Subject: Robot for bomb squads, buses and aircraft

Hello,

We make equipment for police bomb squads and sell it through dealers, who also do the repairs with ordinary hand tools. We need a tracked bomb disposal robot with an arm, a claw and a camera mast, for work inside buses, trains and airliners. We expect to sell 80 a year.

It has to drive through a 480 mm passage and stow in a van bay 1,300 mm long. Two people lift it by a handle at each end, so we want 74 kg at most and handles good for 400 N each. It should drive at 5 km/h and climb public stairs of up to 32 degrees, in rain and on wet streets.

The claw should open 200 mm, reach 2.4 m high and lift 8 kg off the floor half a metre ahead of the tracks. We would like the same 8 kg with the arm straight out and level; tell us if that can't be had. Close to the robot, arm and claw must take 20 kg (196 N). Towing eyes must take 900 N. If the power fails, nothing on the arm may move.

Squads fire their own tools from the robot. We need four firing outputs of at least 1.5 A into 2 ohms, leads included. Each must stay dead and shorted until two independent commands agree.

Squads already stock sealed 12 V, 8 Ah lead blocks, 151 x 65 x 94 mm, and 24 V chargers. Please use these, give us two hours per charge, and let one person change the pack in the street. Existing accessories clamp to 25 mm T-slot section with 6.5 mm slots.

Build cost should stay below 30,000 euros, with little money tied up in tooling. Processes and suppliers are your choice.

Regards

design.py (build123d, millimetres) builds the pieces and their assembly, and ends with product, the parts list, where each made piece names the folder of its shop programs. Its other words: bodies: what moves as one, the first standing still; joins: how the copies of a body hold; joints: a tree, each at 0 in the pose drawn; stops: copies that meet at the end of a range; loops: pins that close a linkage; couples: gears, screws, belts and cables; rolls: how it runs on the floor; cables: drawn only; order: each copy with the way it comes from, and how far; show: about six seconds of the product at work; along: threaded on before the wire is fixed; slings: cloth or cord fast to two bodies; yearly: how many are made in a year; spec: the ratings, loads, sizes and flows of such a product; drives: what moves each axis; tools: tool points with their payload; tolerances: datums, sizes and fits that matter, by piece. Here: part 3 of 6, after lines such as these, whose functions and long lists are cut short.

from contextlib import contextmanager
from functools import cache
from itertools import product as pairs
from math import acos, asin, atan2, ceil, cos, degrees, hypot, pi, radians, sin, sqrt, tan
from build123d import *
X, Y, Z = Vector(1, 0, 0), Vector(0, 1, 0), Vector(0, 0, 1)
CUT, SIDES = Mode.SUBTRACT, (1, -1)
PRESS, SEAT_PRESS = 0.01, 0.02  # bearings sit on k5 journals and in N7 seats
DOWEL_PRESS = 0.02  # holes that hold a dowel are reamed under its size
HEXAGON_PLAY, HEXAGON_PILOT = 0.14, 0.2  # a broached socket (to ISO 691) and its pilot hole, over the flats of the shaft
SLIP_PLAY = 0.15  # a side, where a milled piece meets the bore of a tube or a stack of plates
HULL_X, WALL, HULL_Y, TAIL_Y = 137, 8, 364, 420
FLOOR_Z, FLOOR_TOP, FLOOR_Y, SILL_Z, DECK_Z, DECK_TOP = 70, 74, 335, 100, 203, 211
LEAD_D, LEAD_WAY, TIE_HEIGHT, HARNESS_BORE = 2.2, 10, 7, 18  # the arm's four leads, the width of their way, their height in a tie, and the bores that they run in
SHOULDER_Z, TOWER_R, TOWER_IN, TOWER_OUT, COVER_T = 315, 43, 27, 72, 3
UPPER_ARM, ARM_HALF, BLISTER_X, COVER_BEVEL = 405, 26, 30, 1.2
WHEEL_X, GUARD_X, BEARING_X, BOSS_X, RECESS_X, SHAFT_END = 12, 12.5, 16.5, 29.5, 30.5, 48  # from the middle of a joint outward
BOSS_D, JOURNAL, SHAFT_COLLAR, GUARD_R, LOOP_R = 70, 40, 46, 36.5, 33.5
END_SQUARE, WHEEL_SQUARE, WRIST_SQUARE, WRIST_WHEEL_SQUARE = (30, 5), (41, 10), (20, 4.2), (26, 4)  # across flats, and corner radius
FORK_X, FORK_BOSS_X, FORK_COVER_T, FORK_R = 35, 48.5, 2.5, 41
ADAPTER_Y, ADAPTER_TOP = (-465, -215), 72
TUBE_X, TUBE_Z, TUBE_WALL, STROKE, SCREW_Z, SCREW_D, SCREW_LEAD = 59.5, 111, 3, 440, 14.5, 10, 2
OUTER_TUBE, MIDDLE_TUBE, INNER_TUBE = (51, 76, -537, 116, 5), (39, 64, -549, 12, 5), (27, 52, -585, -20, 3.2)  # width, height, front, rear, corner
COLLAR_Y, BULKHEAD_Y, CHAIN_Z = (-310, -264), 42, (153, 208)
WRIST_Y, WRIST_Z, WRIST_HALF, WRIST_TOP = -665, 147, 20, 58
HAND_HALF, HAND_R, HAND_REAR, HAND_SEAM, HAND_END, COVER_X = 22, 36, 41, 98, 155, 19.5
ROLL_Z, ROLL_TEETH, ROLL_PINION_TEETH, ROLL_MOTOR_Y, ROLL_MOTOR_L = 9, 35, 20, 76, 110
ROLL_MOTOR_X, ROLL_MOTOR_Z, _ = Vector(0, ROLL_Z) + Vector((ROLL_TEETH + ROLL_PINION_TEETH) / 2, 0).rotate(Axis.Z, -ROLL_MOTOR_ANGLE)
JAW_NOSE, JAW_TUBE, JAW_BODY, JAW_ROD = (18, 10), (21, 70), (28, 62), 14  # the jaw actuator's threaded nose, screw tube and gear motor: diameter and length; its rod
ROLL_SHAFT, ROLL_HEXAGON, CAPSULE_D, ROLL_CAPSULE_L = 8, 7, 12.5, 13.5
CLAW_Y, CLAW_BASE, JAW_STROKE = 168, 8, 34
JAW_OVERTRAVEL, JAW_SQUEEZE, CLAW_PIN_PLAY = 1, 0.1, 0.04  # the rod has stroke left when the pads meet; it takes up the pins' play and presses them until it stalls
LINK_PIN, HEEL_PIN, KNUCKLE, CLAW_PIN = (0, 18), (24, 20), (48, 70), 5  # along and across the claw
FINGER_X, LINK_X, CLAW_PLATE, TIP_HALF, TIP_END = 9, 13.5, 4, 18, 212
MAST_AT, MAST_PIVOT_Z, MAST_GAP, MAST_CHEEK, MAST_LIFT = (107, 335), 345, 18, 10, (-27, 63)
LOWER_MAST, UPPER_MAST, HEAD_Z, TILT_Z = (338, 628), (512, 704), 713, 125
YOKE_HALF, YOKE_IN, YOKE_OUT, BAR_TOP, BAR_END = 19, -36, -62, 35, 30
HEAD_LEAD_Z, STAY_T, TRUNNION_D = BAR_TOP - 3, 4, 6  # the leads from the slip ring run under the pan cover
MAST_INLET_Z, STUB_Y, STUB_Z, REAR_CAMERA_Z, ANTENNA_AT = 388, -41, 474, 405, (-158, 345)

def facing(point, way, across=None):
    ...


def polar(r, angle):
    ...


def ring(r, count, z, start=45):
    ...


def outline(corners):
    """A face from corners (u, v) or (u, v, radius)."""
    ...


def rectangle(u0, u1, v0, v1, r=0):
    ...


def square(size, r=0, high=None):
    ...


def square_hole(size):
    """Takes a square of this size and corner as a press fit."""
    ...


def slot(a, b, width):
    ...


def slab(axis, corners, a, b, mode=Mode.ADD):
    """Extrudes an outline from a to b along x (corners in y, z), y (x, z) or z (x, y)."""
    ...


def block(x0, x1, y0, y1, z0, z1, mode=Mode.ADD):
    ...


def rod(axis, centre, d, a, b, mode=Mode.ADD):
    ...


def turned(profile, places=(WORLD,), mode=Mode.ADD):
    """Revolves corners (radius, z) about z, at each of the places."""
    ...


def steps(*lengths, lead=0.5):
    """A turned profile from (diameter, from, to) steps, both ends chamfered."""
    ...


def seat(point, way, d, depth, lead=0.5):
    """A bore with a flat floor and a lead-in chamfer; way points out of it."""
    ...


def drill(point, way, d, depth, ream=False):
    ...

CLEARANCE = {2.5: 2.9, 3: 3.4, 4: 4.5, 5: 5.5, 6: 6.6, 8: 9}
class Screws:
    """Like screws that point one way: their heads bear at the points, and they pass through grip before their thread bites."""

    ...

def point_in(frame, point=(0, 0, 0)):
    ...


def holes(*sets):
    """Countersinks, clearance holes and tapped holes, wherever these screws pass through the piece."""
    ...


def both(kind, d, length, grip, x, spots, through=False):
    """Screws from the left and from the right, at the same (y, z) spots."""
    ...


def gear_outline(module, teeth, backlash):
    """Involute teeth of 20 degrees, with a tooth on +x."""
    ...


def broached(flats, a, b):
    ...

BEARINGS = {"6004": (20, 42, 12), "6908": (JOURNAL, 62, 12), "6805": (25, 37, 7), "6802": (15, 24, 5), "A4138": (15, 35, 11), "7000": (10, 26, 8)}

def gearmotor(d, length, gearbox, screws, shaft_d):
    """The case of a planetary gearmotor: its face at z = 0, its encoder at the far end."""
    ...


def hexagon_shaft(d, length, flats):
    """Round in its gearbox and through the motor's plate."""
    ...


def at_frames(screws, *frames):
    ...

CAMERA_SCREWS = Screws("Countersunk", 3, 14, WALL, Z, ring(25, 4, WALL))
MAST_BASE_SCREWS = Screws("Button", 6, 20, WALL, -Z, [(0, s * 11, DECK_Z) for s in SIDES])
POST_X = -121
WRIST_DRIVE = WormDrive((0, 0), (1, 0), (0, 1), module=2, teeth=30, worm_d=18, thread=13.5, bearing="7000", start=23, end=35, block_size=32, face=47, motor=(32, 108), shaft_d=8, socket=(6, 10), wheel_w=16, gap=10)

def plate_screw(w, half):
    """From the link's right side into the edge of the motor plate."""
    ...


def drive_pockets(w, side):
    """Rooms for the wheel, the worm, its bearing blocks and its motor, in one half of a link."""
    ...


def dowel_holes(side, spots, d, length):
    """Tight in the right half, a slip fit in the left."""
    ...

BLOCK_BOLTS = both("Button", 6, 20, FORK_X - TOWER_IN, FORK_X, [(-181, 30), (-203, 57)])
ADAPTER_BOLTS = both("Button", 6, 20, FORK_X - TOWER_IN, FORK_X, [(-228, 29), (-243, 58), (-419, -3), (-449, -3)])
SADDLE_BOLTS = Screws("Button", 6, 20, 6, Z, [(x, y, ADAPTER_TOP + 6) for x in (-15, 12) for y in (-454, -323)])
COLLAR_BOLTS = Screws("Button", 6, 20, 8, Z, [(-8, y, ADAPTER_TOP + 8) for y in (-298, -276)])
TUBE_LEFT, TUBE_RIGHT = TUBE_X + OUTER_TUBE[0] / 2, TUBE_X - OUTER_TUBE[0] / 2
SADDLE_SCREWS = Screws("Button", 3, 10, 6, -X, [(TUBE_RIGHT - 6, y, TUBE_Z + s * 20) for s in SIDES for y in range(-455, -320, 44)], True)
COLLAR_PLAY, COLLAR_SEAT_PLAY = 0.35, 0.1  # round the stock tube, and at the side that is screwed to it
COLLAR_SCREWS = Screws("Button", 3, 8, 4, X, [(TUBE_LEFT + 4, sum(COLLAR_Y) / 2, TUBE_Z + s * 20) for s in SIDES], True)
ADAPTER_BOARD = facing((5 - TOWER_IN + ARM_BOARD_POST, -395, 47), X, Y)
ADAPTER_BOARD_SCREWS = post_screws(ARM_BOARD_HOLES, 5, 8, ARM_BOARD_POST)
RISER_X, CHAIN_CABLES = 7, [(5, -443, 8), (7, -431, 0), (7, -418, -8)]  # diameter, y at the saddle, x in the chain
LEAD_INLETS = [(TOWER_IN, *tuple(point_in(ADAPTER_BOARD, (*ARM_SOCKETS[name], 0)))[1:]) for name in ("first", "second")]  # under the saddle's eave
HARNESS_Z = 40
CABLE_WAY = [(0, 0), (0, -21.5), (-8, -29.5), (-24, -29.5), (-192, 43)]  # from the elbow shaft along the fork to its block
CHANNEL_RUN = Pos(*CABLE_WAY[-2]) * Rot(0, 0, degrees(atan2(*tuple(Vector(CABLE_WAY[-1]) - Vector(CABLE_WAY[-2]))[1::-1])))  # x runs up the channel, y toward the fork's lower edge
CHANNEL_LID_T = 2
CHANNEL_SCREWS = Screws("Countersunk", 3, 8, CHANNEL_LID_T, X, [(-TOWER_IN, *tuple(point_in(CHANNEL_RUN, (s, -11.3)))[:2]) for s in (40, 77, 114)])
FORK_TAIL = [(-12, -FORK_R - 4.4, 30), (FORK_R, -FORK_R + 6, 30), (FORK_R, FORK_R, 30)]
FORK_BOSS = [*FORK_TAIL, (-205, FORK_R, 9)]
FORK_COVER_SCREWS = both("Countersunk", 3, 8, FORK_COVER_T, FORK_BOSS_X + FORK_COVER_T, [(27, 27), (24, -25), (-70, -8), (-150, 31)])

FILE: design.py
FORK_KNOB = Screws("Stud", 6, 20, FORK_X - TOWER_IN, X, [(FORK_X, -184, 56)])


def channel_lid_outline(grow=0):
    """From the boss of the upper arm to under the fork block."""
    half, land, r = LEAD_WAY / 2 + 1.7 + grow, 16.5 + grow, 3.2 + grow
    corners = [(-4 - 2 * grow, half, r), (161 + grow, half, r), (161 + grow, -half, r), (136 + grow, -half, 6), (122 + grow, -land, 6), (23 - grow, -land, 6)]
    return [(*tuple(point_in(CHANNEL_RUN, c[:2]))[:2], c[2]) for c in corners]


@cache
def make_channel_lid():  # it lies flush in the right fork, and keeps the harness from the upper arm
    with BuildPart() as lid:
        slab("x", channel_lid_outline(), -TOWER_IN - CHANNEL_LID_T, -TOWER_IN)
        holes(CHANNEL_SCREWS)
    return lid.part


def fork_plate(side):
    span = lambda a, b: sorted((side * a, side * b))
    with BuildPart() as plate:
        slab("x", [*FORK_TAIL, (-148, FORK_R, 8), (-176, 69, 6), (-254, 69, 4), (-256, 30, 7), (-290, 17, 20), (-400, 6, 7), (-406, 11, 4), (-462, 11, 4), (-462, -15, 4), (-400, -17, 20), (-250, 2, 40), (-150, 16.3, 40)], *span(TOWER_IN, FORK_X))
        slab("x", FORK_BOSS, *span(FORK_X, FORK_BOSS_X))
        rod("x", (0, 0), BOSS_D + 2, *span(TOWER_IN, RECESS_X), CUT)
        slab("x", square_hole(END_SQUARE), *span(TOWER_IN, FORK_BOSS_X), CUT)
        if side < 0:  # cable channel
            for a, b in zip(CABLE_WAY, CABLE_WAY[1:]):
                slab("x", slot(a, b, LEAD_WAY + 1.4), *span(TOWER_IN, TOWER_IN + 6.2), CUT)
            slab("x", channel_lid_outline(0.2), *span(TOWER_IN, TOWER_IN + CHANNEL_LID_T), CUT)
            holes(CHANNEL_SCREWS)
        holes(*BLOCK_BOLTS, *ADAPTER_BOLTS, *FORK_COVER_SCREWS, FORK_KNOB)
    return plate.part


def fork_cover(side):
    """It comes off for a puller to bear on the elbow shaft."""
    with BuildPart() as cover:
        slab("x", FORK_BOSS, *sorted((side * FORK_BOSS_X, side * (FORK_BOSS_X + FORK_COVER_T))))
        chamfer(cover.faces().sort_by(Axis.X)[-1 if side > 0 else 0].edges(), COVER_BEVEL)
        holes(*FORK_COVER_SCREWS)
    return cover.part


@cache
def make_left_fork_cover():
    return fork_cover(1)


@cache
def make_right_fork_cover():
    return fork_cover(-1)


@cache
def make_fork_knob():
    with BuildPart() as knob:
        turned(steps((6, -FORK_KNOB.length, 0), (12, 0, 10), (22, 10, 16), lead=0.6))
        seat((0, 0, 16), Z, 14, 1)
    return knob.part


@cache
def make_left_fork():
    return fork_plate(1)


@cache
def make_right_fork():
    return fork_plate(-1)


@cache
def make_fork_block():
    with BuildPart() as part:
        slab("x", [(ADAPTER_Y[1], 20), (-168, 20, 3), (-168, 56, 6), (-180, 68, 6), (ADAPTER_Y[1], 68)], -TOWER_IN, TOWER_IN)
        drill((TOWER_IN, *CABLE_WAY[-1]), X, 12, 2 * TOWER_IN + 1)
        drill((0, ADAPTER_Y[1], CABLE_WAY[-1][1] - 1), -Y, 12, 24)
        holes(*BLOCK_BOLTS, FORK_KNOB)
    return part.part


def board_room(grow=0):
    return rectangle(5 - TOWER_IN - grow, TOWER_IN - 5 + grow, -447 - grow, -335 + grow, 6.5 + grow)


@cache
def make_saddle_gasket():  # the saddle seats on the adapter and squeezes it by a third
    with BuildPart() as gasket:
        slab("z", board_room(2.8), ADAPTER_TOP - 1, ADAPTER_TOP + 0.5)
        slab("z", board_room(), ADAPTER_TOP - 1, ADAPTER_TOP + 0.5, CUT)
    return gasket.part


@cache
def make_harness_seal():  # its bore squeezes it onto the leads
    with BuildPart() as seal:
        turned(steps((HARNESS_BORE + 1.2, 0, 5)))
        for k in (-1.5, -0.5, 0.5, 1.5):
            rod("z", (k * (LEAD_D + 0.1), 0), LEAD_D, 0, 5, CUT)
    return seal.part


@cache
def make_adapter():
    front, rear = ADAPTER_Y
    with BuildPart() as adapter:
        slab("x", [(rear, ADAPTER_TOP), (front, ADAPTER_TOP), (front, -13, 3), (-408, -13, 4), (-400, 13, 7), (rear, 18)], -TOWER_IN, TOWER_IN)
        slab("z", board_room(), 22, ADAPTER_TOP, CUT)
        slab("z", board_room(3), ADAPTER_TOP - 1, ADAPTER_TOP, CUT)
        drill((0, rear, HARNESS_Z), Y, HARNESS_BORE, 122)
        for point in LEAD_INLETS:
            drill(point, X, 5, 6)
        drill((12, -339, 12), -Z, 3, 12)  # drain, at the room's lowest end with the arm stowed
        holes(*ADAPTER_BOLTS, SADDLE_BOLTS, COLLAR_BOLTS, *at_frames(ADAPTER_BOARD_SCREWS, ADAPTER_BOARD))
    return adapter.part


SADDLE = (TUBE_RIGHT + TOWER_IN, 68, 6, ADAPTER_Y[0], COLLAR_Y[0] - 2)  # width, height, wall, front, rear


@cache
def make_saddle():
    w, h, t, front, rear = SADDLE
    with BuildPart() as saddle:
        slab("y", [(TUBE_RIGHT + x, ADAPTER_TOP + z) for x, z in ((0, 0), (0, h), (-t, h), (-t, t), (-w, t), (-w, 0))], front, rear)
        for d, y, _ in CHAIN_CABLES:
            drill((RISER_X, y, ADAPTER_TOP + t), Z, d + 3, t + 1)
        holes(SADDLE_BOLTS, SADDLE_SCREWS)
    return saddle.part


@cache
def make_collar():
    low, high = TUBE_Z - OUTER_TUBE[1] / 2, TUBE_Z + OUTER_TUBE[1] / 2
    with BuildPart() as collar:
        slab("y", [(-TOWER_IN, ADAPTER_TOP), (TOWER_IN + 4, ADAPTER_TOP, 6.5), (TOWER_IN + 12, low - 7, 3), (TUBE_LEFT + 8, low - 7, 4), (TUBE_LEFT + 8, CHAIN_Z[0], 4), (TUBE_RIGHT - 7, CHAIN_Z[0], 4), (TUBE_RIGHT - 7, ADAPTER_TOP + 8, 6.5), (-TOWER_IN, ADAPTER_TOP + 8)], *COLLAR_Y)
        slab("y", rectangle(TUBE_RIGHT - COLLAR_PLAY, TUBE_LEFT + COLLAR_SEAT_PLAY, low - COLLAR_PLAY, high + COLLAR_PLAY, 5.1), *COLLAR_Y, CUT)
        slab("x", rectangle(COLLAR_Y[0] + 8, COLLAR_Y[1] - 8, low + 6, high - 5, 5.2), TUBE_LEFT + 4, TUBE_LEFT + 8, CUT)
        holes(COLLAR_BOLTS, COLLAR_SCREWS)
    return collar.part


# ---------------------------------------------------------------- telescope
OUTER_GUIDE_SCREWS = both("Button", 3, 5, 0, OUTER_TUBE[0] / 2, [(OUTER_TUBE[2] + y, z) for z in (22, 0, -22) for y in (7, 18)], True)
MIDDLE_GUIDE_SCREWS = both("Set", 3, 5, 0, MIDDLE_TUBE[0] / 2, [(MIDDLE_TUBE[2] + 12, s * 16) for s in SIDES], True)
END_CAP_SCREWS = both("Countersunk", 4, 10, TUBE_WALL, OUTER_TUBE[0] / 2, [(OUTER_TUBE[3] - 6, s * 23) for s in SIDES])
BULKHEAD_SCREWS = both("Countersunk", 4, 10, TUBE_WALL, OUTER_TUBE[0] / 2, [(BULKHEAD_Y - 6, 2)])
MIDDLE_PLUG_SCREWS = both("Countersunk", 4, 12, TUBE_WALL, MIDDLE_TUBE[0] / 2, [(MIDDLE_TUBE[3] - 7, 0)])
INNER_PLUG_SCREWS = [Screws("Countersunk", 4, 12, TUBE_WALL, X * s, [(s * INNER_TUBE[0] / 2, INNER_TUBE[3] - 7, s * 4)]) for s in SIDES]
TAIL_SCREWS = both("Countersunk", 4, 10, TUBE_WALL, INNER_TUBE[0] / 2, [(INNER_TUBE[2] + y, 0) for y in (8, 22)], True)
HATCH_Y, HATCH_T = -415, 2.5
HATCH_SCREWS = Screws("Button", 3, 6, HATCH_T, X, [(OUTER_TUBE[0] / 2 + HATCH_T, HATCH_Y + y, z) for y in (-16, 16) for z in (-14, 14)], True)

HATCH_PLUGS = Screws("Button", 3, 5, 0, X, [(OUTER_TUBE[0] / 2 + HATCH_T, HATCH_Y + y, z) for y, z, _ in ring(5.5, 3, 0, 90)], True)
CHAIN_END_Y, CHAIN_BEND_Y, CHAIN_W, CHAIN_H = -400, 92, 30, 15
CHAIN_FOOT_SCREWS = Screws("Button", 3, 10, 6, Z, [(TUBE_X + s * 8, CHAIN_END_Y - 10, CHAIN_Z[0] + 2) for s in SIDES], True)
CHAIN_TOP_SCREWS = Screws("Button", 3, 6, 3, Z, [(TUBE_X + s * 8, CHAIN_END_Y + 30, CHAIN_Z[1] + 3) for s in SIDES], True)
CHAIN_ARM_SCREWS = Screws("Button", 3, 10, 3, Z, [(s * 9, y, WRIST_TOP + 3) for s in SIDES for y in (162, 172)])
LEAD_MOTOR = (28, 62)
LEAD_MOTORS = [facing((0, BULKHEAD_Y, SCREW_Z), -Y, X), facing((0, MIDDLE_TUBE[3] + 12, -SCREW_Z), -Y, X)]
LEAD_MOTOR_SCREWS = [Screws("Countersunk", 3, grip + 4, grip, Z, [(s * 10, 0, grip) for s in SIDES]) for grip in (12, 26)]
LEAD_NUTS = [facing((0, MIDDLE_TUBE[3] + 12, SCREW_Z), -Y, X), facing((0, INNER_TUBE[3] + 12, -SCREW_Z), -Y, X)]
NUT_D, NUT_FLANGE, NUT_BODY, SLIDING_PLAY = 13, 3.5, 10, 0.2
NUT_SCREWS = Screws("Button", 3, 12, NUT_FLANGE, -Z, ring(9.7, 4, -NUT_FLANGE))
REEL_D, REEL_W, REEL_Y, CORD_Z = 42, 9, 94, -19  # it stands on edge beside the motors, and pays out along the tube
REEL = facing((TUBE_WALL - OUTER_TUBE[0] / 2, REEL_Y, 0), X, Y)
REEL_SCREWS = Screws("Countersunk", 3, 8, TUBE_WALL, -Z, [(s * 7, 0, -TUBE_WALL) for s in SIDES])
CORD_X = REEL.position.X + REEL_W / 2
LEAD_EXITS, LEAD_CLIPS = [(4, 99), (-5, REEL_Y)], (25, -95, -215)  # in the tube's floor, out of the upper arm's way
LEAD_END_SCREW = Screws("Button", 4, 10, 1, Z, [(0, 0, 1)])
LEAD_LENGTHS = [motor.position.Y - nut.position.Y + NUT_BODY + STROKE for motor, nut in zip(LEAD_MOTORS, LEAD_NUTS)]


def tube_outline(tube, grow=0, r=None):
    return square(tube[0] + 2 * grow, max(tube[4] + grow, 0) if r is None else r, tube[1] + 2 * grow)


def tube_body(tube):
    slab("y", tube_outline(tube), tube[2], tube[3])
    slab("y", tube_outline(tube, -TUBE_WALL), tube[2], tube[3], CUT)


@cache
def make_outer_tube():
    with BuildPart() as tube:
        tube_body(OUTER_TUBE)
        drill((OUTER_TUBE[0] / 2, HATCH_Y, 0), X, 20, 4)
        for spot in LEAD_EXITS:
            drill((*spot, -OUTER_TUBE[1] / 2), -Z, 5, 4)
        holes(*OUTER_GUIDE_SCREWS, *END_CAP_SCREWS, *BULKHEAD_SCREWS, HATCH_SCREWS, *at_frames(REEL_SCREWS, REEL), *(s.seen_from(Pos(TUBE_X, 0, TUBE_Z)) for s in (SADDLE_SCREWS, COLLAR_SCREWS, CHAIN_FOOT_SCREWS)))
    return tube.part


@cache
def make_middle_tube():
    with BuildPart() as tube:
        tube_body(MIDDLE_TUBE)
        holes(*MIDDLE_GUIDE_SCREWS, *MIDDLE_PLUG_SCREWS)
    return tube.part


@cache
def make_inner_tube():
    with BuildPart() as tube:
        tube_body(INNER_TUBE)
        holes(*INNER_PLUG_SCREWS, *TAIL_SCREWS)
    return tube.part


def tube_guide(tube, runner, screws):
    with BuildPart() as guide:
        slab("y", tube_outline(tube), tube[2] - 4, tube[2])
        slab("y", tube_outline(tube, -TUBE_WALL - SLIP_PLAY, 2.2), tube[2], tube[2] + 25)
        slab("y", tube_outline(runner, SLIDING_PLAY), tube[2] - 4, tube[2] + 25, CUT)
        for pegs in screws:  # the screws' tips peg the guide in its tube
            for point in pegs.points:
                drill(point, pegs.way, 3.1, 2 * TUBE_WALL + 1)
    return guide.part


@cache
def make_outer_guide():
    return tube_guide(OUTER_TUBE, MIDDLE_TUBE, OUTER_GUIDE_SCREWS)


@cache
def make_middle_guide():
    return tube_guide(MIDDLE_TUBE, INNER_TUBE, MIDDLE_GUIDE_SCREWS)


def tube_plug(tube, around, nut):
    rear = tube[3]
    slab("y", tube_outline(around, -TUBE_WALL - SLIDING_PLAY, 3), rear, rear + 12)
    slab("y", tube_outline(tube, -TUBE_WALL - SLIP_PLAY, 2.2), rear - 14, rear)
    drill(nut.position, Y, NUT_D + 0.1, 27)
    holes(*at_frames(NUT_SCREWS, nut))


@cache
def make_middle_plug():
    with BuildPart() as plug:
        tube_plug(MIDDLE_TUBE, OUTER_TUBE, LEAD_NUTS[0])
        drill(LEAD_MOTORS[1].position, Y, SCREW_D + 1.5, 27)
        x, z = (size / 2 - TUBE_WALL - SLIDING_PLAY - 1.5 for size in OUTER_TUBE[:2])
        for relief in (rectangle(x, x + 20, -28, 28, 6.2), rectangle(-x - 20, -x, -28, 28, 6.2), rectangle(-16, 16, z, z + 20, 6.2)):  # they pass the tips of the screws in the outer tube
            slab("y", relief, MIDDLE_TUBE[3], MIDDLE_TUBE[3] + 12, CUT)
        holes(*MIDDLE_PLUG_SCREWS, *at_frames(LEAD_MOTOR_SCREWS[1], LEAD_MOTORS[1]))
    return plug.part


@cache
def make_inner_plug():
    with BuildPart() as plug:
        tube_plug(INNER_TUBE, MIDDLE_TUBE, LEAD_NUTS[1])
        seat((0, INNER_TUBE[3] + 12, SCREW_Z), Y, 14, 26, 2)  # its funnel gathers the first screw's end
        holes(*INNER_PLUG_SCREWS)
    return plug.part


@cache
def make_bulkhead():
    with BuildPart() as plate:
        slab("y", tube_outline(OUTER_TUBE, -TUBE_WALL - 0.2, 3), BULKHEAD_Y - 12, BULKHEAD_Y)
        rod("y", (0, -SCREW_Z), 29.5, BULKHEAD_Y - 12, BULKHEAD_Y, CUT)
        slab("y", slot((0, -SCREW_Z), (CORD_X + 1.5, CORD_Z), 7.5), BULKHEAD_Y - 12, BULKHEAD_Y, CUT)  # the reel's cord runs here
        drill((0, BULKHEAD_Y, SCREW_Z), Y, SCREW_D + 1.5, 13)
        holes(*BULKHEAD_SCREWS, *at_frames(LEAD_MOTOR_SCREWS[0], LEAD_MOTORS[0]))
    return plate.part


@cache
def make_end_cap():
    rear = OUTER_TUBE[3]
    with BuildPart() as cap:
        slab("y", tube_outline(OUTER_TUBE), rear, rear + 4)
        slab("y", tube_outline(OUTER_TUBE, -TUBE_WALL - SLIP_PLAY, 2.2), rear - 11, rear)
        block(-32, 32, rear - 11, rear, -18.5, 18.5, CUT)  # room for the cord reel
        holes(*END_CAP_SCREWS)
    return cap.part


@cache
def make_cord_reel():
    with BuildPart() as reel:
        turned(steps((REEL_D, 0, REEL_W), lead=1))
        holes(REEL_SCREWS)
    return reel.part


@cache
def make_hatch():
    with BuildPart() as hatch:
        slab("x", rectangle(HATCH_Y - 22, HATCH_Y + 22, -20, 20, 3), OUTER_TUBE[0] / 2, OUTER_TUBE[0] / 2 + HATCH_T)
        holes(HATCH_SCREWS, HATCH_PLUGS)
    return hatch.part


@cache
def make_lead_motor():
    return gearmotor(*LEAD_MOTOR, 26, LEAD_MOTOR_SCREWS[0], SCREW_D)


@cache
def make_lead_screw(stage):
    with BuildPart() as screw:
        turned(steps((SCREW_D, -10, LEAD_LENGTHS[stage])))
        holes(LEAD_END_SCREW.seen_from(Pos(0, 0, -LEAD_LENGTHS[stage])))
    return screw.part


@cache
def make_lead_nut():
    with BuildPart() as nut:
        turned(steps((NUT_D, -5, -NUT_FLANGE), (25, -NUT_FLANGE, 0), (NUT_D, 0, NUT_BODY), lead=0))
        rod("z", (0, 0), SCREW_D + 0.1, -5, NUT_BODY, CUT)
        holes(NUT_SCREWS)
    return nut.part


@cache
def make_cable_chain():
    low, top, start = CHAIN_Z[0], CHAIN_Z[1] + CHAIN_H, CHAIN_END_Y + 40
    r = (top - low) / 2

    def band(a, b):
        return [(CHAIN_END_Y, low + a), (CHAIN_BEND_Y + r - a, low + a, r - a), (CHAIN_BEND_Y + r - a, top - a, r - a), (start, top - a), (start, top - b), (CHAIN_BEND_Y + r - b, top - b, r - b), (CHAIN_BEND_Y + r - b, low + b, r - b), (CHAIN_END_Y, low + b)]

    links = [Pos(y, low) for y in range(CHAIN_END_Y + 12, CHAIN_BEND_Y + 1, 20)] + [Pos(y, top) * Rot(0, 0, 180) for y in range(start + 12, CHAIN_BEND_Y + 1, 20)]
    links += [Pos(CHAIN_BEND_Y, low + r) * Rot(0, 0, a) * Pos(0, -r) for a in (36, 72, 108, 144)]
    with BuildPart() as chain:
        slab("x", band(0, CHAIN_H), TUBE_X - CHAIN_W / 2, TUBE_X + CHAIN_W / 2)
        slab("x", band(2.5, CHAIN_H - 2.5), TUBE_X - CHAIN_W / 2 + 3, TUBE_X + CHAIN_W / 2 - 3, CUT)
        extrude([Plane.YZ.offset(TUBE_X) * at * outline([(0, 7), (2.5, CHAIN_H + 1), (-2.5, CHAIN_H + 1)]) for at in links], amount=CHAIN_W, both=True, mode=CUT)
        block(TUBE_X - CHAIN_W / 2, TUBE_X + CHAIN_W / 2, CHAIN_END_Y - 18, CHAIN_END_Y + 4, low - 4, low + 2)
        block(TUBE_X - CHAIN_W / 2, TUBE_X + CHAIN_W / 2, start - 18, start + 4, CHAIN_Z[1], CHAIN_Z[1] + 3)
        holes(CHAIN_FOOT_SCREWS, CHAIN_TOP_SCREWS)
    return chain.part


@cache
def make_chain_arm():
    with BuildPart() as arm:
        slab("z", rectangle(-CHAIN_W / 2, CHAIN_W / 2, 148, 330, 3), WRIST_TOP, WRIST_TOP + 3)
        holes(CHAIN_ARM_SCREWS, CHAIN_TOP_SCREWS.seen_from(Pos(TUBE_X, WRIST_Y, WRIST_Z)))
    return arm.part


# ================================================================ wrist and hand
WRIST_SCREWS = Screws("Countersunk", 3, 30, WRIST_HALF, -X, [(-WRIST_HALF, *p) for p in ((-19, 53), (40, -26), (66, -48), (68, 8), (167, 36))])
WRIST_DOWELS = [(24, -37), (167, 25)]
TAIL_HALF, TAIL_END, TAIL_LEAD = INNER_TUBE[0] / 2 - TUBE_WALL - SLIP_PLAY, INNER_TUBE[2] - WRIST_Y + 30, 1
WRIST_SOCKET = Screws("Stud", 12, 6, 0, -X, [(-WRIST_HALF, 48, 2)], True)


def wrist_half(side):
    span = lambda a, b: sorted((side * a, side * b))
    tail_z, tail, root = TUBE_Z - WRIST_Z, INNER_TUBE[1] / 2 - TUBE_WALL - SLIP_PLAY, INNER_TUBE[2] - WRIST_Y - 4
    with BuildPart() as half:
        slab("x", [(-39, WRIST_TOP, 3), (-39, -46, 38), (30, -46, 10), (50, tail_z - tail, 8), (TAIL_END, tail_z - tail, 1), (TAIL_END, tail_z + tail, 1), (root, tail_z + tail, 3.2), (root, 17, 6.5), (177, 17, 3), (177, WRIST_TOP, 3)], *span(0, WRIST_HALF))
        flank = [(TAIL_HALF, root), (TAIL_HALF, TAIL_END - TAIL_LEAD), (TAIL_HALF - 2 * TAIL_LEAD, TAIL_END + TAIL_LEAD), (WRIST_HALF, TAIL_END + TAIL_LEAD), (WRIST_HALF, root)]
        slab("z", [(side * x, y) for x, y in flank], tail_z - tail - 1, 0, CUT)
        drive_pockets(WRIST_DRIVE, side)
        seat((side * WRIST_DRIVE.gap, 0, 0), -X * side, BEARINGS["6805"][1] - SEAT_PRESS, BEARINGS["6805"][2])
        rod("x", (0, 0), 32, *span(0, WRIST_HALF if side > 0 else WRIST_HALF - 2), CUT)
        dowel_holes(side, WRIST_DOWELS, 3, 12)
        slab("x", rectangle(38, 60, -12, 30, 6.5), *span(0, 15), CUT)  # room for the leads
        holes(WRIST_SCREWS, WRIST_SOCKET, plate_screw(WRIST_DRIVE, WRIST_HALF), CHAIN_ARM_SCREWS, *(s.seen_from(Pos(0, WRIST_Y, WRIST_Z - TUBE_Z)) for s in TAIL_SCREWS))
    return half.part


@cache
def make_wrist_left():
    return wrist_half(1)


@cache
def make_wrist_right():
    return wrist_half(-1)


HAND_COVER_SCREWS = Screws("Countersunk", 3, 8, HAND_HALF - COVER_X, X, [(HAND_HALF, *p) for p in ((-28, 16), (6, 30.5), (78, 31), (-35.8, -31.2))])
ROLL_BOLTS = Screws("Cap", 4, 60, HAND_END - HAND_SEAM - 6, Y, [(x, HAND_END - 6, z) for x in (-14, 14) for z in (-30.5, 30.5)])
ROLL_MOTOR = facing((ROLL_MOTOR_X, ROLL_MOTOR_Y, ROLL_MOTOR_Z), Y, X)
MOTOR_26_SCREWS = Screws("Countersunk", 3, 10, 6, Z, ring(9.5, 4, 6))
ROLL_GEAR_SCREWS = [Screws("Set", 4, 5, 0, X * s, [(s * 15.7, 0, 19)], True) for s in SIDES]  # their tips peg the gear to its spindle
ROLL_GEAR_BORE = 25.03
ROLL_PLATE_SCREW = Screws("Countersunk", 3, 12, 5.5, -X, [(-HAND_HALF, ROLL_MOTOR_Y + 3, -25)])
ROLL_PLATE_STAY = Screws("Countersunk", 3, 8, HAND_HALF - COVER_X, X, [(HAND_HALF, ROLL_MOTOR_Y + 3, ROLL_MOTOR_Z)])  # the plate is clamped between housing and cover, and screwed to both
PINION_ROOM_DEPTH = 18  # from the seam; it runs out into the motor's pocket
ROLL_PLATE_DOWEL = (ROLL_MOTOR_Y + 3, -11)
ROLL_PINION_Z, ROLL_PINION_SCREW = (8.5, 16.5, 21.5), Screws("Set", 3, 4, 0, X, [(ROLL_HEXAGON / 2 + 4, 0, 19)], True)  # teeth and hub, from the motor's face
ROLL_GEAR_Z, CIRCLIP = (8, 16, 23), (23.9, 1.3, 1.2)  # teeth and hub; groove and thickness of a DIN 471 ring for 25
JAW_TAIL_Y = CLAW_Y - CLAW_BASE - JAW_NOSE[1] - JAW_TUBE[1] - JAW_BODY[1]
ROLL_CAPSULE = facing((0, JAW_TAIL_Y - 1, ROLL_Z), -Y, X)
HOLDER_SCREW = Screws("Cap", 3, 25, 18.5, X, [(8.5, 10, 19.5)])
HAND_SOCKET = Screws("Stud", 12, 8, 0, Z, [(1, 58, HAND_R)], True)
HEAD_BOX = (HAND_HALF, 78, HAND_SEAM + 2, 152, -30, 10)  # the claw camera's box
HEAD_BOX_SCREWS = Screws("Button", 4, 10, 3, X, [(HAND_HALF + 3, y, -17) for y in (116, 136)])
HEAD_LID_SCREWS = Screws("Countersunk", 3, 8, 2, X, [(HEAD_BOX[1] + 2, y, z) for y in (HEAD_BOX[2] + 4, HEAD_BOX[3] - 4) for z in (HEAD_BOX[4] + 4, HEAD_BOX[5] - 4)])
CLAW_SOCKET = Screws("Stud", 12, 6, 0, -Y, [(36, HEAD_BOX[2], -16)], True)
CLAW_POSTS = Screws("Stud", 6, 6, 0, -Y, [(x, HEAD_BOX[2], z) for x in (54, 68) for z in (-17, -3)], True)
CLAW_CAMERA = Screws("Stud", 16, 8, 0, Y, [(52, HEAD_BOX[3], -10)], True)
HAND_OUTLINE = [(-HAND_REAR, -HAND_R, 5), (HAND_SEAM, -HAND_R), (HAND_SEAM, HAND_R), (-HAND_REAR, HAND_R, HAND_R)]  # its lower rear corner houses the roll motor's brake


@cache
def make_hand_housing():
    with BuildPart() as housing:
        slab("x", HAND_OUTLINE, -HAND_HALF, COVER_X)
        slab("x", rectangle(-25, 30, -25, 25, 24.9), -10, COVER_X, CUT)
        slab("x", rectangle(-36, 30, -31.5, 0, 8.2), -10, COVER_X, CUT)
        slab("x", rectangle(12.5, ROLL_MOTOR_Y + 6.5, -31.5, 25.5, 5.2), -16.5, COVER_X, CUT)
        slab("x", rectangle(40, 72, 10, 30, 5.2), -10, COVER_X, CUT)
        slab("x", rectangle(60, HAND_SEAM + 10, -24, 25.5), -16.5, COVER_X, CUT)
        rod("y", (0, ROLL_Z), ROLL_TEETH + 3.5, ROLL_MOTOR_Y + 6.5, HAND_SEAM, CUT)
        rod("y", (ROLL_MOTOR_X, ROLL_MOTOR_Z), ROLL_PINION_TEETH + 3.2, HAND_SEAM - PINION_ROOM_DEPTH, HAND_SEAM, CUT)
        slab("x", square_hole(WRIST_SQUARE), -HAND_HALF, 0, CUT)
        drill((-HAND_HALF, *ROLL_PLATE_DOWEL), -X, 3 - DOWEL_PRESS, 7, ream=True)
        holes(HAND_COVER_SCREWS, ROLL_BOLTS, ROLL_PLATE_SCREW, HOLDER_SCREW, HAND_SOCKET)
    return housing.part


@cache
def make_hand_cover():
    with BuildPart() as cover:
        slab("x", HAND_OUTLINE, COVER_X, HAND_HALF)
        holes(HAND_COVER_SCREWS, ROLL_PLATE_STAY)
    return cover.part


@cache
def make_roll_housing():
    with BuildPart() as housing:
        slab("y", square(2 * HAND_HALF, 0, 2 * HAND_R), HAND_SEAM, HAND_END)
        rod("y", (0, ROLL_Z), 33, HAND_SEAM, HAND_END, CUT)
        seat((0, HAND_SEAM, ROLL_Z), -Y, 37 - SEAT_PRESS, 8)
        seat((0, HAND_END, ROLL_Z), Y, 37 - SEAT_PRESS, 7)
        for x, y, z in ROLL_BOLTS.points:
            rod("y", (x, z), 8, y, HAND_END, CUT)
        holes(ROLL_BOLTS, HEAD_BOX_SCREWS)
    return housing.part


@cache
def make_roll_motor_plate():
    with BuildPart() as plate:
        slab("y", rectangle(-16.5, COVER_X, -28.6, -6), ROLL_MOTOR_Y, ROLL_MOTOR_Y + 6)
        drill((ROLL_MOTOR_X, ROLL_MOTOR_Y + 6, ROLL_MOTOR_Z), Y, ROLL_SHAFT + 1, 7)
        drill((-16.5, *ROLL_PLATE_DOWEL), -X, 3.02, 8, ream=True)
        holes(ROLL_PLATE_SCREW, ROLL_PLATE_STAY, *at_frames(MOTOR_26_SCREWS, ROLL_MOTOR))
    return plate.part


@cache
def make_roll_motor():
    return gearmotor(26, ROLL_MOTOR_L, 44, MOTOR_26_SCREWS, ROLL_SHAFT)


@cache
def make_roll_motor_shaft():
    return hexagon_shaft(ROLL_SHAFT, ROLL_PINION_Z[2], ROLL_HEXAGON)


@cache
def make_roll_pinion():
    start, hub, end = ROLL_PINION_Z
    with BuildPart() as gear:
        extrude(Plane.XY.offset(start) * gear_outline(1, ROLL_PINION_TEETH, 0.08), amount=hub - start, dir=Z)
        rod("z", (0, 0), 16, hub, end)
        drill((0, 0, end), Z, ROLL_HEXAGON + HEXAGON_PILOT, end - start + 1)
        broached(ROLL_HEXAGON, start, end)
        holes(ROLL_PINION_SCREW)
    return gear.part


@cache
def make_roll_gear():  # its hub bears on the inner ring of the rear bearing only
    start, hub, end = ROLL_GEAR_Z
    with BuildPart() as gear:
        extrude(Plane.XY.offset(start) * gear_outline(1, ROLL_TEETH, 0.08), amount=hub - start, dir=Z)
        turned(steps((31.4, hub, end - 1), (28.4, end - 1, end), lead=0))
        rod("z", (0, 0), ROLL_GEAR_BORE, start, end, CUT)
        holes(*ROLL_GEAR_SCREWS)
    return gear.part


@cache
def make_circlip():
    groove, _, thickness = CIRCLIP
    with BuildPart() as clip:
        rod("z", (0, 0.7), groove + 4.6, 0, thickness)
        slab("z", rectangle(-5.5, 5.5, -groove / 2 - 4.4, -9, 2), 0, thickness)
        rod("z", (0, 0), groove, 0, thickness, CUT)
        block(-1.5, 1.5, -groove, 0, 0, thickness, CUT)
        for s in SIDES:
            rod("z", (s * 3.5, -14), 2, 0, thickness, CUT)
    return clip.part


@cache
def make_roll_capsule(rotor):  # the slip ring on the tail of the jaw actuator
    with BuildPart() as part:
        if rotor:
            turned(steps((5, -5, 5), lead=0.3))
        else:
            turned(steps((CAPSULE_D, 0, ROLL_CAPSULE_L), lead=0.3))
            rod("z", (0, 0), 5.1, 0, 5, CUT)
    return part.part


@cache
def make_slip_ring_holder():  # it stands clear of the wrist's bolt and washer
    x, y, z = HOLDER_SCREW.points[0]
    foot = x - HOLDER_SCREW.grip
    with BuildPart() as holder:
        slab("y", [(foot, z + 4), (foot, 10.5), (foot + 2.2, 10.5), (foot + 2.2, 0.5, 7), (x, 0.5, 7), (x, z + 4)], y - 3, y + 3)
        drill((0, y + 3, ROLL_Z), Y, CAPSULE_D + 0.1, 7)
        holes(HOLDER_SCREW)
    return holder.part


SPINDLE = facing((0, ROLL_MOTOR_Y, ROLL_Z), Y, X)
FLANGE_FACE = CLAW_Y - CLAW_BASE - ROLL_MOTOR_Y
CLAW_SCREWS = Screws("Countersunk", 3, 20, 2 * CLAW_BASE, Y, [(x, CLAW_BASE, z) for x in (-9.5, 9.5) for z in (-11.5, 11.5)], True)
JAW_MOTOR = facing((0, -CLAW_BASE, 0), Y, X)
JAW_THREAD = Screws("Stud", *JAW_NOSE, 0, Z, [(0, 0, FLANGE_FACE)], True)
JAW_BUSH, CARRIER_HUB = (JAW_ROD + 2, 15), (11, 9.5, 14)  # the bush's outside and length; half width, half height and socket depth of the hub
CARRIER_SCREW = Screws("Countersunk", 5, 20, 7, Y, [(0, HEEL_PIN[0] + 7, 0)])
TIP_SCREWS = both("Button", 3, 16, TIP_HALF - FINGER_X, TIP_HALF, [(135, 9), (135, 24)])
FINGER_POSTS = [(82, 54.5), (99, 27.5)]
FINGER_SCREWS = both("Button", 3, 10, CLAW_PLATE, FINGER_X + CLAW_PLATE, FINGER_POSTS)


@cache
def make_roll_spindle():  # its shoulder takes a push on the claw, and the circlip behind the gear a pull
    f, (groove, width, _), gear = FLANGE_FACE, CIRCLIP, ROLL_GEAR_Z[0]
    with BuildPart() as spindle:
        turned(steps((25, gear - 3.4, gear - width), (groove, gear - width, gear), (25, gear, f - 5), (28, f - 5, f - 4), (37, f - 4, f), lead=0.4))
        seat((0, 0, gear - 3.4), -Z, JAW_TUBE[0] + 0.2, f - JAW_NOSE[1] - gear + 3.4, 0.3)
        for peg in ROLL_GEAR_SCREWS:
            drill(peg.points[0], peg.way, 4.1, 7)
        holes(JAW_THREAD, CLAW_SCREWS.seen_from(Pos(0, -CLAW_Y, -ROLL_Z) * SPINDLE))
    return spindle.part


@cache
def make_claw_base():
    with BuildPart() as base:
        slab("x", rectangle(-CLAW_BASE, CLAW_BASE, -26, 26, 6), 0.2 - LINK_X, LINK_X - 0.2)
        drill((0, CLAW_BASE, 0), Y, JAW_BUSH[0] - SEAT_PRESS, 2 * CLAW_BASE + 1, ream=True)  # its bush guides the rod and takes the fingers' side load
        for s in SIDES:
            drill((LINK_X - 0.2, LINK_PIN[0], s * LINK_PIN[1]), X, CLAW_PIN + CLAW_PIN_PLAY, 2 * LINK_X, ream=True)
        holes(CLAW_SCREWS)
    return base.part


@cache
def make_jaw_actuator():  # its gear motor lies in the hand housing and turns with the claw
    (nose_d, nose), (tube_d, tube), (body_d, body) = JAW_NOSE, JAW_TUBE, JAW_BODY
    face, tail = -nose - tube, -nose - tube - body
    with BuildPart() as case:
        turned(steps((body_d - 4, tail, tail + 10), (body_d, tail + 10, face), (tube_d, face, -nose), (nose_d, -nose, 0)))
        turned(steps((JAW_ROD + 3, -52 - JAW_OVERTRAVEL, JAW_STROKE - 47), (JAW_ROD + 0.2, JAW_STROKE - 47, 0), lead=0), mode=CUT)
        rod("z", (0, 0), 5.05, tail, tail + 4, CUT)  # its leads come out here
    return case.part


@cache
def make_jaw_rod():
    with BuildPart() as push_rod:
        turned(steps((JAW_ROD + 2.8, -52, -47), (JAW_ROD - 0.02, -47, CLAW_BASE + HEEL_PIN[0])))
        holes(CARRIER_SCREW.seen_from(JAW_MOTOR))
    return push_rod.part


@cache
def make_jaw_carrier():
    (y, z), (wide, high, depth) = HEEL_PIN, CARRIER_HUB
    with BuildPart() as carrier:
        half = [(y - depth, high), (y - 7, high, 3.2), (y - 7, z + 7, 7), (y + 7, z + 7, 7)]
        slab("x", half + [(u, -v, *r) for u, v, *r in half[::-1]], 0.2 - FINGER_X, FINGER_X - 0.2)
        slab("x", rectangle(y - depth, y + 7, -high, high), -wide, wide)
        seat((0, y - depth, 0), -Y, JAW_ROD, depth, 0.3)
        holes(CARRIER_SCREW)
        for s in SIDES:
            drill((FINGER_X - 0.2, y, s * z), X, CLAW_PIN - DOWEL_PRESS, 2 * FINGER_X, ream=True)
    return carrier.part


@cache
def make_finger():
    with BuildPart() as finger:
        slab("x", [(16, 12, 7), (31, 12, 7), (38, 42, 22), (62, 50, 22), (122, 4, 20), (141.5, 3, 2), (141.5, 30, 3), (122, 36, 30), (56, 86, 22), (22, 66, 25)], -CLAW_PLATE / 2, CLAW_PLATE / 2)
        slab("x", slot((70, 56), (122, 18), 4), -CLAW_PLATE, CLAW_PLATE, CUT)
        slab("x", slot((28.5, 38), (33, 54), 6), -CLAW_PLATE, CLAW_PLATE, CUT)
        for spot in ((68, 68.5), (100, 44.5), (115, 34), (81, 40.5), (114, 16)):
            drill((CLAW_PLATE / 2, *spot), X, 4, CLAW_PLATE + 1)
        for spot in (HEEL_PIN, KNUCKLE):
            drill((CLAW_PLATE / 2, *spot), X, CLAW_PIN + CLAW_PIN_PLAY, CLAW_PLATE + 1, ream=True)
        holes(*(s.seen_from(Pos(FINGER_X + CLAW_PLATE / 2, 0, 0)) for s in (TIP_SCREWS[0], FINGER_SCREWS[0])))
    return finger.part


@cache
def make_claw_link():
    with BuildPart() as link:
        slab("x", [(-7, 10, 7), (8, 10, 7), (11, 46, 25), (34, 62, 15), (58, 58, 9), (58, 82, 11), (16, 82, 30), (-7, 52, 30)], -CLAW_PLATE / 2, CLAW_PLATE / 2)
        for a, b in (((0.5, 30), (3, 46)), ((11, 60), (31, 72))):
            slab("x", slot(a, b, 7), -CLAW_PLATE, CLAW_PLATE, CUT)
        for spot in (LINK_PIN, KNUCKLE):
            drill((CLAW_PLATE / 2, *spot), X, CLAW_PIN - DOWEL_PRESS, CLAW_PLATE + 1, ream=True)
    return link.part


@cache
def make_fingertip():
    with BuildPart() as tip:
        slab("x", [(128, 2), (TIP_END, 2), (TIP_END, 13, 4), (172, 16, 45), (146, 32, 8), (128, 32, 3)], -TIP_HALF, TIP_HALF)
        slab("z", rectangle(-FINGER_X - CLAW_PLATE - SLIP_PLAY, FINGER_X + CLAW_PLATE + SLIP_PLAY, 110, 146), 0, 40, CUT)
        holes(*TIP_SCREWS)
    return tip.part


@cache
def make_grip_pad():
    with BuildPart() as pad:
        slab("z", rectangle(1 - TIP_HALF, TIP_HALF - 1, 150, TIP_END - 1, 2), 0, 2)
    return pad.part


@cache
def make_claw_camera_box():
    x0, x1, y0, y1, z0, z1 = HEAD_BOX
    with BuildPart() as box:
        slab("x", rectangle(y0, y1, z0, z1, 2), x0, x1)
        slab("x", rectangle(y0 + 3, y1 - 3, z0 + 3, z1 - 3, 10), x0 + 3, x1, CUT)
        holes(HEAD_BOX_SCREWS, HEAD_LID_SCREWS, CLAW_SOCKET, CLAW_POSTS, CLAW_CAMERA)
    return box.part


@cache
def make_claw_camera_lid():
    with BuildPart() as lid:
        slab("x", rectangle(*HEAD_BOX[2:], 2), HEAD_BOX[1], HEAD_BOX[1] + 2)
        holes(HEAD_LID_SCREWS)
    return lid.part


@cache
def make_claw_camera():
    with BuildPart() as camera:
        turned(steps((13, -30, -8), (16, -8, 0), (22, 0, 4)))
        seat((0, 0, 4), Z, 12, 1)
    return camera.part


# ================================================================ mast
CHEEK_SCREWS = both("Button", 5, 20, MAST_CHEEK, MAST_GAP + MAST_CHEEK, [(s * 13, DECK_TOP + 26) for s in SIDES])
STOP_R, LOWER_D, LOWER_WALL, UPPER_D, UPPER_WALL, COLLAR_Z = 15, 25, 2.5, 32, 3.3, (510, 542)
COLLAR_D, MAST_LATCH_Z, MAST_LATCH_TRAVEL = 44, MAST_PIVOT_Z - 30, 5
MAST_LATCH = Screws("Stud", 10, 17, 0, -X, [(-MAST_GAP - 16, 0, MAST_LATCH_Z)], True)
PAN_MOTOR, TILT_MOTOR = facing((0, 0, 7), -Z, -Y), facing((0, YOKE_IN - 4, TILT_Z), Y, -Z)
TILT_MOTOR_SCREWS = Screws("Countersunk", 3, 10, 4, Z, [(19, s * 8, 4) for s in SIDES])
PAN_MOTOR_SCREWS = [Screws("Button", 3, 10, YOKE_HALF - 13, Y * s, [(x, s * YOKE_HALF, -11) for x in (-3, 8, 19)]) for s in (-1, 1)]
SPINDLE_SCREWS = Screws("Button", 4, 8, UPPER_WALL, -Y, [(0, -UPPER_D / 2, z) for z in (665, 690)], True)
PAN_SET_SCREW = Screws("Set", 4, 12, 0, X, [(15.5, 0, HEAD_Z - 5)], True)
TILT_SET_SCREW = Screws("Set", 4, 20, 0, -Z, [(0, -27.5, -23.5)], True)
YOKE_SCREWS = Screws("Button", 3, 35, YOKE_IN - YOKE_OUT + 2, -Y, [(s * 15.5, YOKE_OUT - 2, 27) for s in SIDES])
STAY_SCREWS = Screws("Button", 3, 10, STAY_T, Y, [(s * 7, BAR_END + STAY_T, 17) for s in SIDES])
BAR_COVER_SCREWS = Screws("Button", 3, 8, 2, Z, [(s * 16, y, BAR_TOP + 2) for s in SIDES for y in (-13.5, 24)])
YOKE_COVER_SCREWS = Screws("Button", 3, 8, 2, -Y, [(s * 15.5, YOKE_OUT - 2, 89) for s in SIDES])
CAMERA_BOX = (-50, 80, -33, 29, 31)  # front, rear, yoke side, free side, half height
CAMERA_LID_SCREWS = Screws("Countersunk", 3, 8, 2, Z, [(x, y, CAMERA_BOX[4] + 2) for x in (-46, 76) for y in (-28, 25)])
ZOOM_SCREWS = Screws("Countersunk", 3, 8, 3, -Z, [(x, 2, -CAMERA_BOX[4]) for x in (0, 40)])
LENS, HEAD_LAMP_Y = facing((CAMERA_BOX[0], 2, -3), -X, Y), -23
LENS_BORE, HOOD_L, WINDOW_D = 30, 9, 30
LENS_SCREWS = Screws("Button", 3, 12, HOOD_L, Z, ring(19, 4, HOOD_L), True)
CLAMP_KNOB = Screws("Stud", 6, 12, 0, Y, [(0, LOWER_D / 2 + 12, 520)], True)
MAST_STOP = Screws("Button", 5, 12, 0, X, [(COLLAR_D / 2, 0, 531)], True)
STUB_STUD = Screws("Stud", 12, 8, 0, Z, [(0, STUB_Y, STUB_Z + 8)], True)
REAR_CAMERA = facing((0, 74, REAR_CAMERA_Z - 10), (0, cos(radians(20)), -sin(radians(20))), X)
REAR_CAMERA_SCREWS = Screws("Button", 3, 12, 8, -X, [(-36, y, REAR_CAMERA_Z + 4) for y in (64, 76)], True)
ANTENNA_KNOB = Screws("Stud", 6, 20, 10, X, [(POST_X + 5, ANTENNA_AT[1], 331)])
ANTENNA_STUD = Screws("Stud", 8, 20, 0, Z, [(*ANTENNA_AT, 340)], True)


def bracket_set_screw(z):
    return Screws("Set", 4, 6, 0, X, [(LOWER_D / 2 + 6, 0, z + 4)], True)


@cache
def make_mast_base():
    with BuildPart() as base:
        block(-MAST_GAP, MAST_GAP, -22, 22, DECK_TOP, DECK_TOP + 34)
        holes(MAST_BASE_SCREWS, *CHEEK_SCREWS)
    return base.part

def mast_cheek(*more):
    with BuildPart() as cheek:
        slab("x", [(-22, DECK_TOP), (22, DECK_TOP), (22, 372, 4), (-22, 372, 4)], -MAST_CHEEK / 2, MAST_CHEEK / 2)
        with BuildSketch(Plane.YZ):
            SlotArc(Edge.make_three_point_arc(*[Vector(0, MAST_PIVOT_Z) + Vector(polar(STOP_R, a)) for a in (-90.5, -135, -179.5)]), 6.3)
        extrude(amount=MAST_CHEEK, both=True, mode=CUT)
        drill((MAST_CHEEK / 2, 0, MAST_PIVOT_Z), X, 8.1, MAST_CHEEK + 1)
        holes(CHEEK_SCREWS[0].seen_from(Pos(MAST_GAP + MAST_CHEEK / 2, 0, 0)), *(s.seen_from(Pos(-MAST_GAP - MAST_CHEEK / 2, 0, 0)) for s in more))
    return cheek.part


@cache
def make_outer_cheek():
    return mast_cheek()


@cache
def make_inner_cheek():
    return mast_cheek(MAST_LATCH)


@cache
def make_plunger_body():  # one locks the mast upright and folded, another the battery drawer
    with BuildPart() as body:
        turned(steps((10, -MAST_LATCH.length, 0)))
        slab("z", [polar(7.5, 60 * k) for k in range(6)], 0, 6)
        turned(steps((5.06, -MAST_LATCH.length, -9), (7, -9, MAST_LATCH_TRAVEL - 7), (5.06, MAST_LATCH_TRAVEL - 7, 6), lead=0), mode=CUT)
    return body.part


@cache
def make_plunger_pin():
    with BuildPart() as pin:
        turned(steps((5, -MAST_LATCH.length - MAST_LATCH_TRAVEL, -9), (6.9, -9, -7), (5, -7, 8), lead=0.4))
        turned([(0, 6.3), (6.5, 6.3), (6.5, 13, 6), (10.5, 18, 2), (10.5, 23, 4), (4, 26.3), (0, 26.3)])
    return pin.part


@cache
def make_thin_nut():
    with BuildPart() as nut:
        slab("z", [polar(9.24, 60 * k) for k in range(6)], 0, 5)
        rod("z", (0, 0), 10, 0, 5, CUT)
    return nut.part


@cache
def make_mast_foot():
    """The plunger rides on its quadrant, and drops in with the mast upright and with it folded."""
    half, index_r = MAST_GAP - 1.6, MAST_PIVOT_Z - MAST_LATCH_Z
    with BuildPart() as foot:
        slab("x", [(-18, 372), (-18, MAST_LATCH_Z - 8, 3), (index_r + 8, MAST_LATCH_Z - 8, index_r + 8), (index_r + 8, MAST_PIVOT_Z + 10, 6), (18, 372)], -half, half)
        seat((0, 0, 372), Z, LOWER_D + 0.1, 372 - LOWER_MAST[0])
        drill((half, 0, MAST_PIVOT_Z), X, 8.1, 2 * half + 1)
        drill((half, 0, MAST_PIVOT_Z - STOP_R), X, 6 - DOWEL_PRESS, 2 * half + 1, ream=True)
        for spot in ((0, MAST_LATCH_Z), (index_r, MAST_PIVOT_Z)):
            drill((-half, *spot), -X, 5.1, 8)
    return foot.part


def mast_tube(d, wall, ends):
    return Solid.revolve(Plane.XZ * outline(rectangle(d / 2 - wall, d / 2, *ends)), 360, Axis.Z)


@cache
def make_lower_mast():
    with BuildPart() as tube:
        add(mast_tube(LOWER_D, LOWER_WALL, LOWER_MAST))
        z = MAST_STOP.points[0][2]
        slab("x", slot((0, z + MAST_LIFT[0] + 0.1), (0, z + MAST_LIFT[1] - 0.1), 5.2), 0, LOWER_D, CUT)
        drill((0, -LOWER_D / 2, MAST_INLET_Z), -Y, 10, 6)
        drill((LOWER_D / 2, 0, MAST_PIVOT_Z), X, 8.1, LOWER_D + 1)
    return tube.part


@cache
def make_upper_mast():
    with BuildPart() as tube:
        add(mast_tube(UPPER_D, UPPER_WALL, UPPER_MAST))
        for point in SPINDLE_SCREWS.points:
            drill(point, -Y, CLEARANCE[4], 6)
        drill((0, UPPER_D / 2, CLAMP_KNOB.points[0][2]), Y, 6.6, 6)
        drill((UPPER_D / 2, 0, MAST_STOP.points[0][2]), X, 5.2, 6)
    return tube.part


@cache
def make_mast_collar():
    with BuildPart() as collar:
        turned(steps((COLLAR_D, *COLLAR_Z), lead=1))
        rod("z", (0, 0), UPPER_D + 0.1, *COLLAR_Z, CUT)
        holes(CLAMP_KNOB, MAST_STOP)
    return collar.part


@cache
def make_knob(d, length):
    with BuildPart() as knob:
        turned(steps((d, -length, 0), (d + 7, 0, 10), (32, 10, 20), lead=0.6))
        with Locations(*ring(19, 6, 15)):
            Cylinder(6, 12, mode=CUT)
    return knob.part


@cache
def make_lock_nut():
    with BuildPart() as nut:
        slab("z", [polar(7.5, 60 * k) for k in range(6)], 0, 6.8)
        turned([(0, 6.8), (6.1, 6.8), (5.2, 9.2), (0, 9.2)])
        rod("z", (0, 0), 8, 0, 9.2, CUT)
    return nut.part


@cache
def make_stub_bracket():
    with BuildPart() as bracket:
        slab("z", [(-19, 19, 19), (19, 19, 19), (19, STUB_Y - 15, 15), (-19, STUB_Y - 15, 15)], STUB_Z, STUB_Z + 8)
        rod("z", (0, 0), LOWER_D + 0.3, STUB_Z, STUB_Z + 8, CUT)
        holes(STUB_STUD, bracket_set_screw(STUB_Z))
    return bracket.part


@cache
def make_stub_antenna():
    with BuildPart() as antenna:
        turned([(0, -44), (4, -44), (4, -26), (5.4, -26), (5.4, -8), (6, -8), (6, 0), (17, 0), (17, 14), (15, 54, 5), (0, 54)])
    return antenna.part


@cache
def make_ferrite():
    with BuildPart() as sleeve:
        turned(steps((14, 0, 30), lead=1.5))
        rod("z", (0, 0), 4.1, 0, 30, CUT)
    return sleeve.part


@cache
def make_rear_camera_bracket():
    with BuildPart() as bracket:
        slab("z", [(-19, -19, 19), (19, -19, 19), (19, 26, 10), (-28, 44, 4), (-28, 82, 2), (-36, 82, 2), (-36, 30, 8), (-19, 12, 8)], REAR_CAMERA_Z, REAR_CAMERA_Z + 8)
        rod("z", (0, 0), LOWER_D + 0.3, REAR_CAMERA_Z, REAR_CAMERA_Z + 8, CUT)
        holes(REAR_CAMERA_SCREWS, bracket_set_screw(REAR_CAMERA_Z))
    return bracket.part


@cache
def make_rear_camera_housing():
    with BuildPart() as housing:
        slab("z", square(56, 4, 48), -21, WALL)
        slab("z", square(45, 4.2, 42), -21, 0, CUT)
        rod("z", (0, 0), 38, 0, WALL, CUT)
        holes(CAMERA_SCREWS, REAR_CAMERA_SCREWS.seen_from(REAR_CAMERA))
    return housing.part


@cache
def make_pan_spindle():
    with BuildPart() as spindle:
        turned(steps((25, 656, UPPER_MAST[1]), (UPPER_D, UPPER_MAST[1], HEAD_Z - 1), (17.5, HEAD_Z - 1, HEAD_Z), (15, HEAD_Z, HEAD_Z + 5), lead=0.3))
        drill((0, 0, 656), -Z, CAPSULE_D + 0.1, 44)
        drill((0, 0, HEAD_Z + 5), Z, 8.02, 22, ream=True)
        holes(SPINDLE_SCREWS, PAN_SET_SCREW)
    return spindle.part


@cache
def make_capsule_ring(rotor):
    with BuildPart() as part:
        if rotor:
            turned(steps((5, 694, 700), (4, 700, HEAD_Z + BAR_TOP + 2), lead=0))
        else:
            turned(steps((CAPSULE_D, 680, 699), lead=0.3))
            rod("z", (0, 0), 5.1, 694, 699, CUT)
    return part.part


@cache
def make_head_motor():
    with BuildPart() as case:
        slab("z", [(-13, -13, 8), (25, -13, 3.5), (25, 13, 3.5), (-13, 13, 8)], -22, 0)
        rod("x", (0, -11), 20, 25, 48)
        rod("z", (0, 0), 8.1, -22, 0, CUT)
        holes(TILT_MOTOR_SCREWS, *PAN_MOTOR_SCREWS)
    return case.part


@cache
def make_head_motor_shaft():
    with BuildPart() as shaft:
        turned(rectangle(2.2, 4, -21, 17))
        block(3.5, 5, -4, 4, 7, 17, CUT)
    return shaft.part
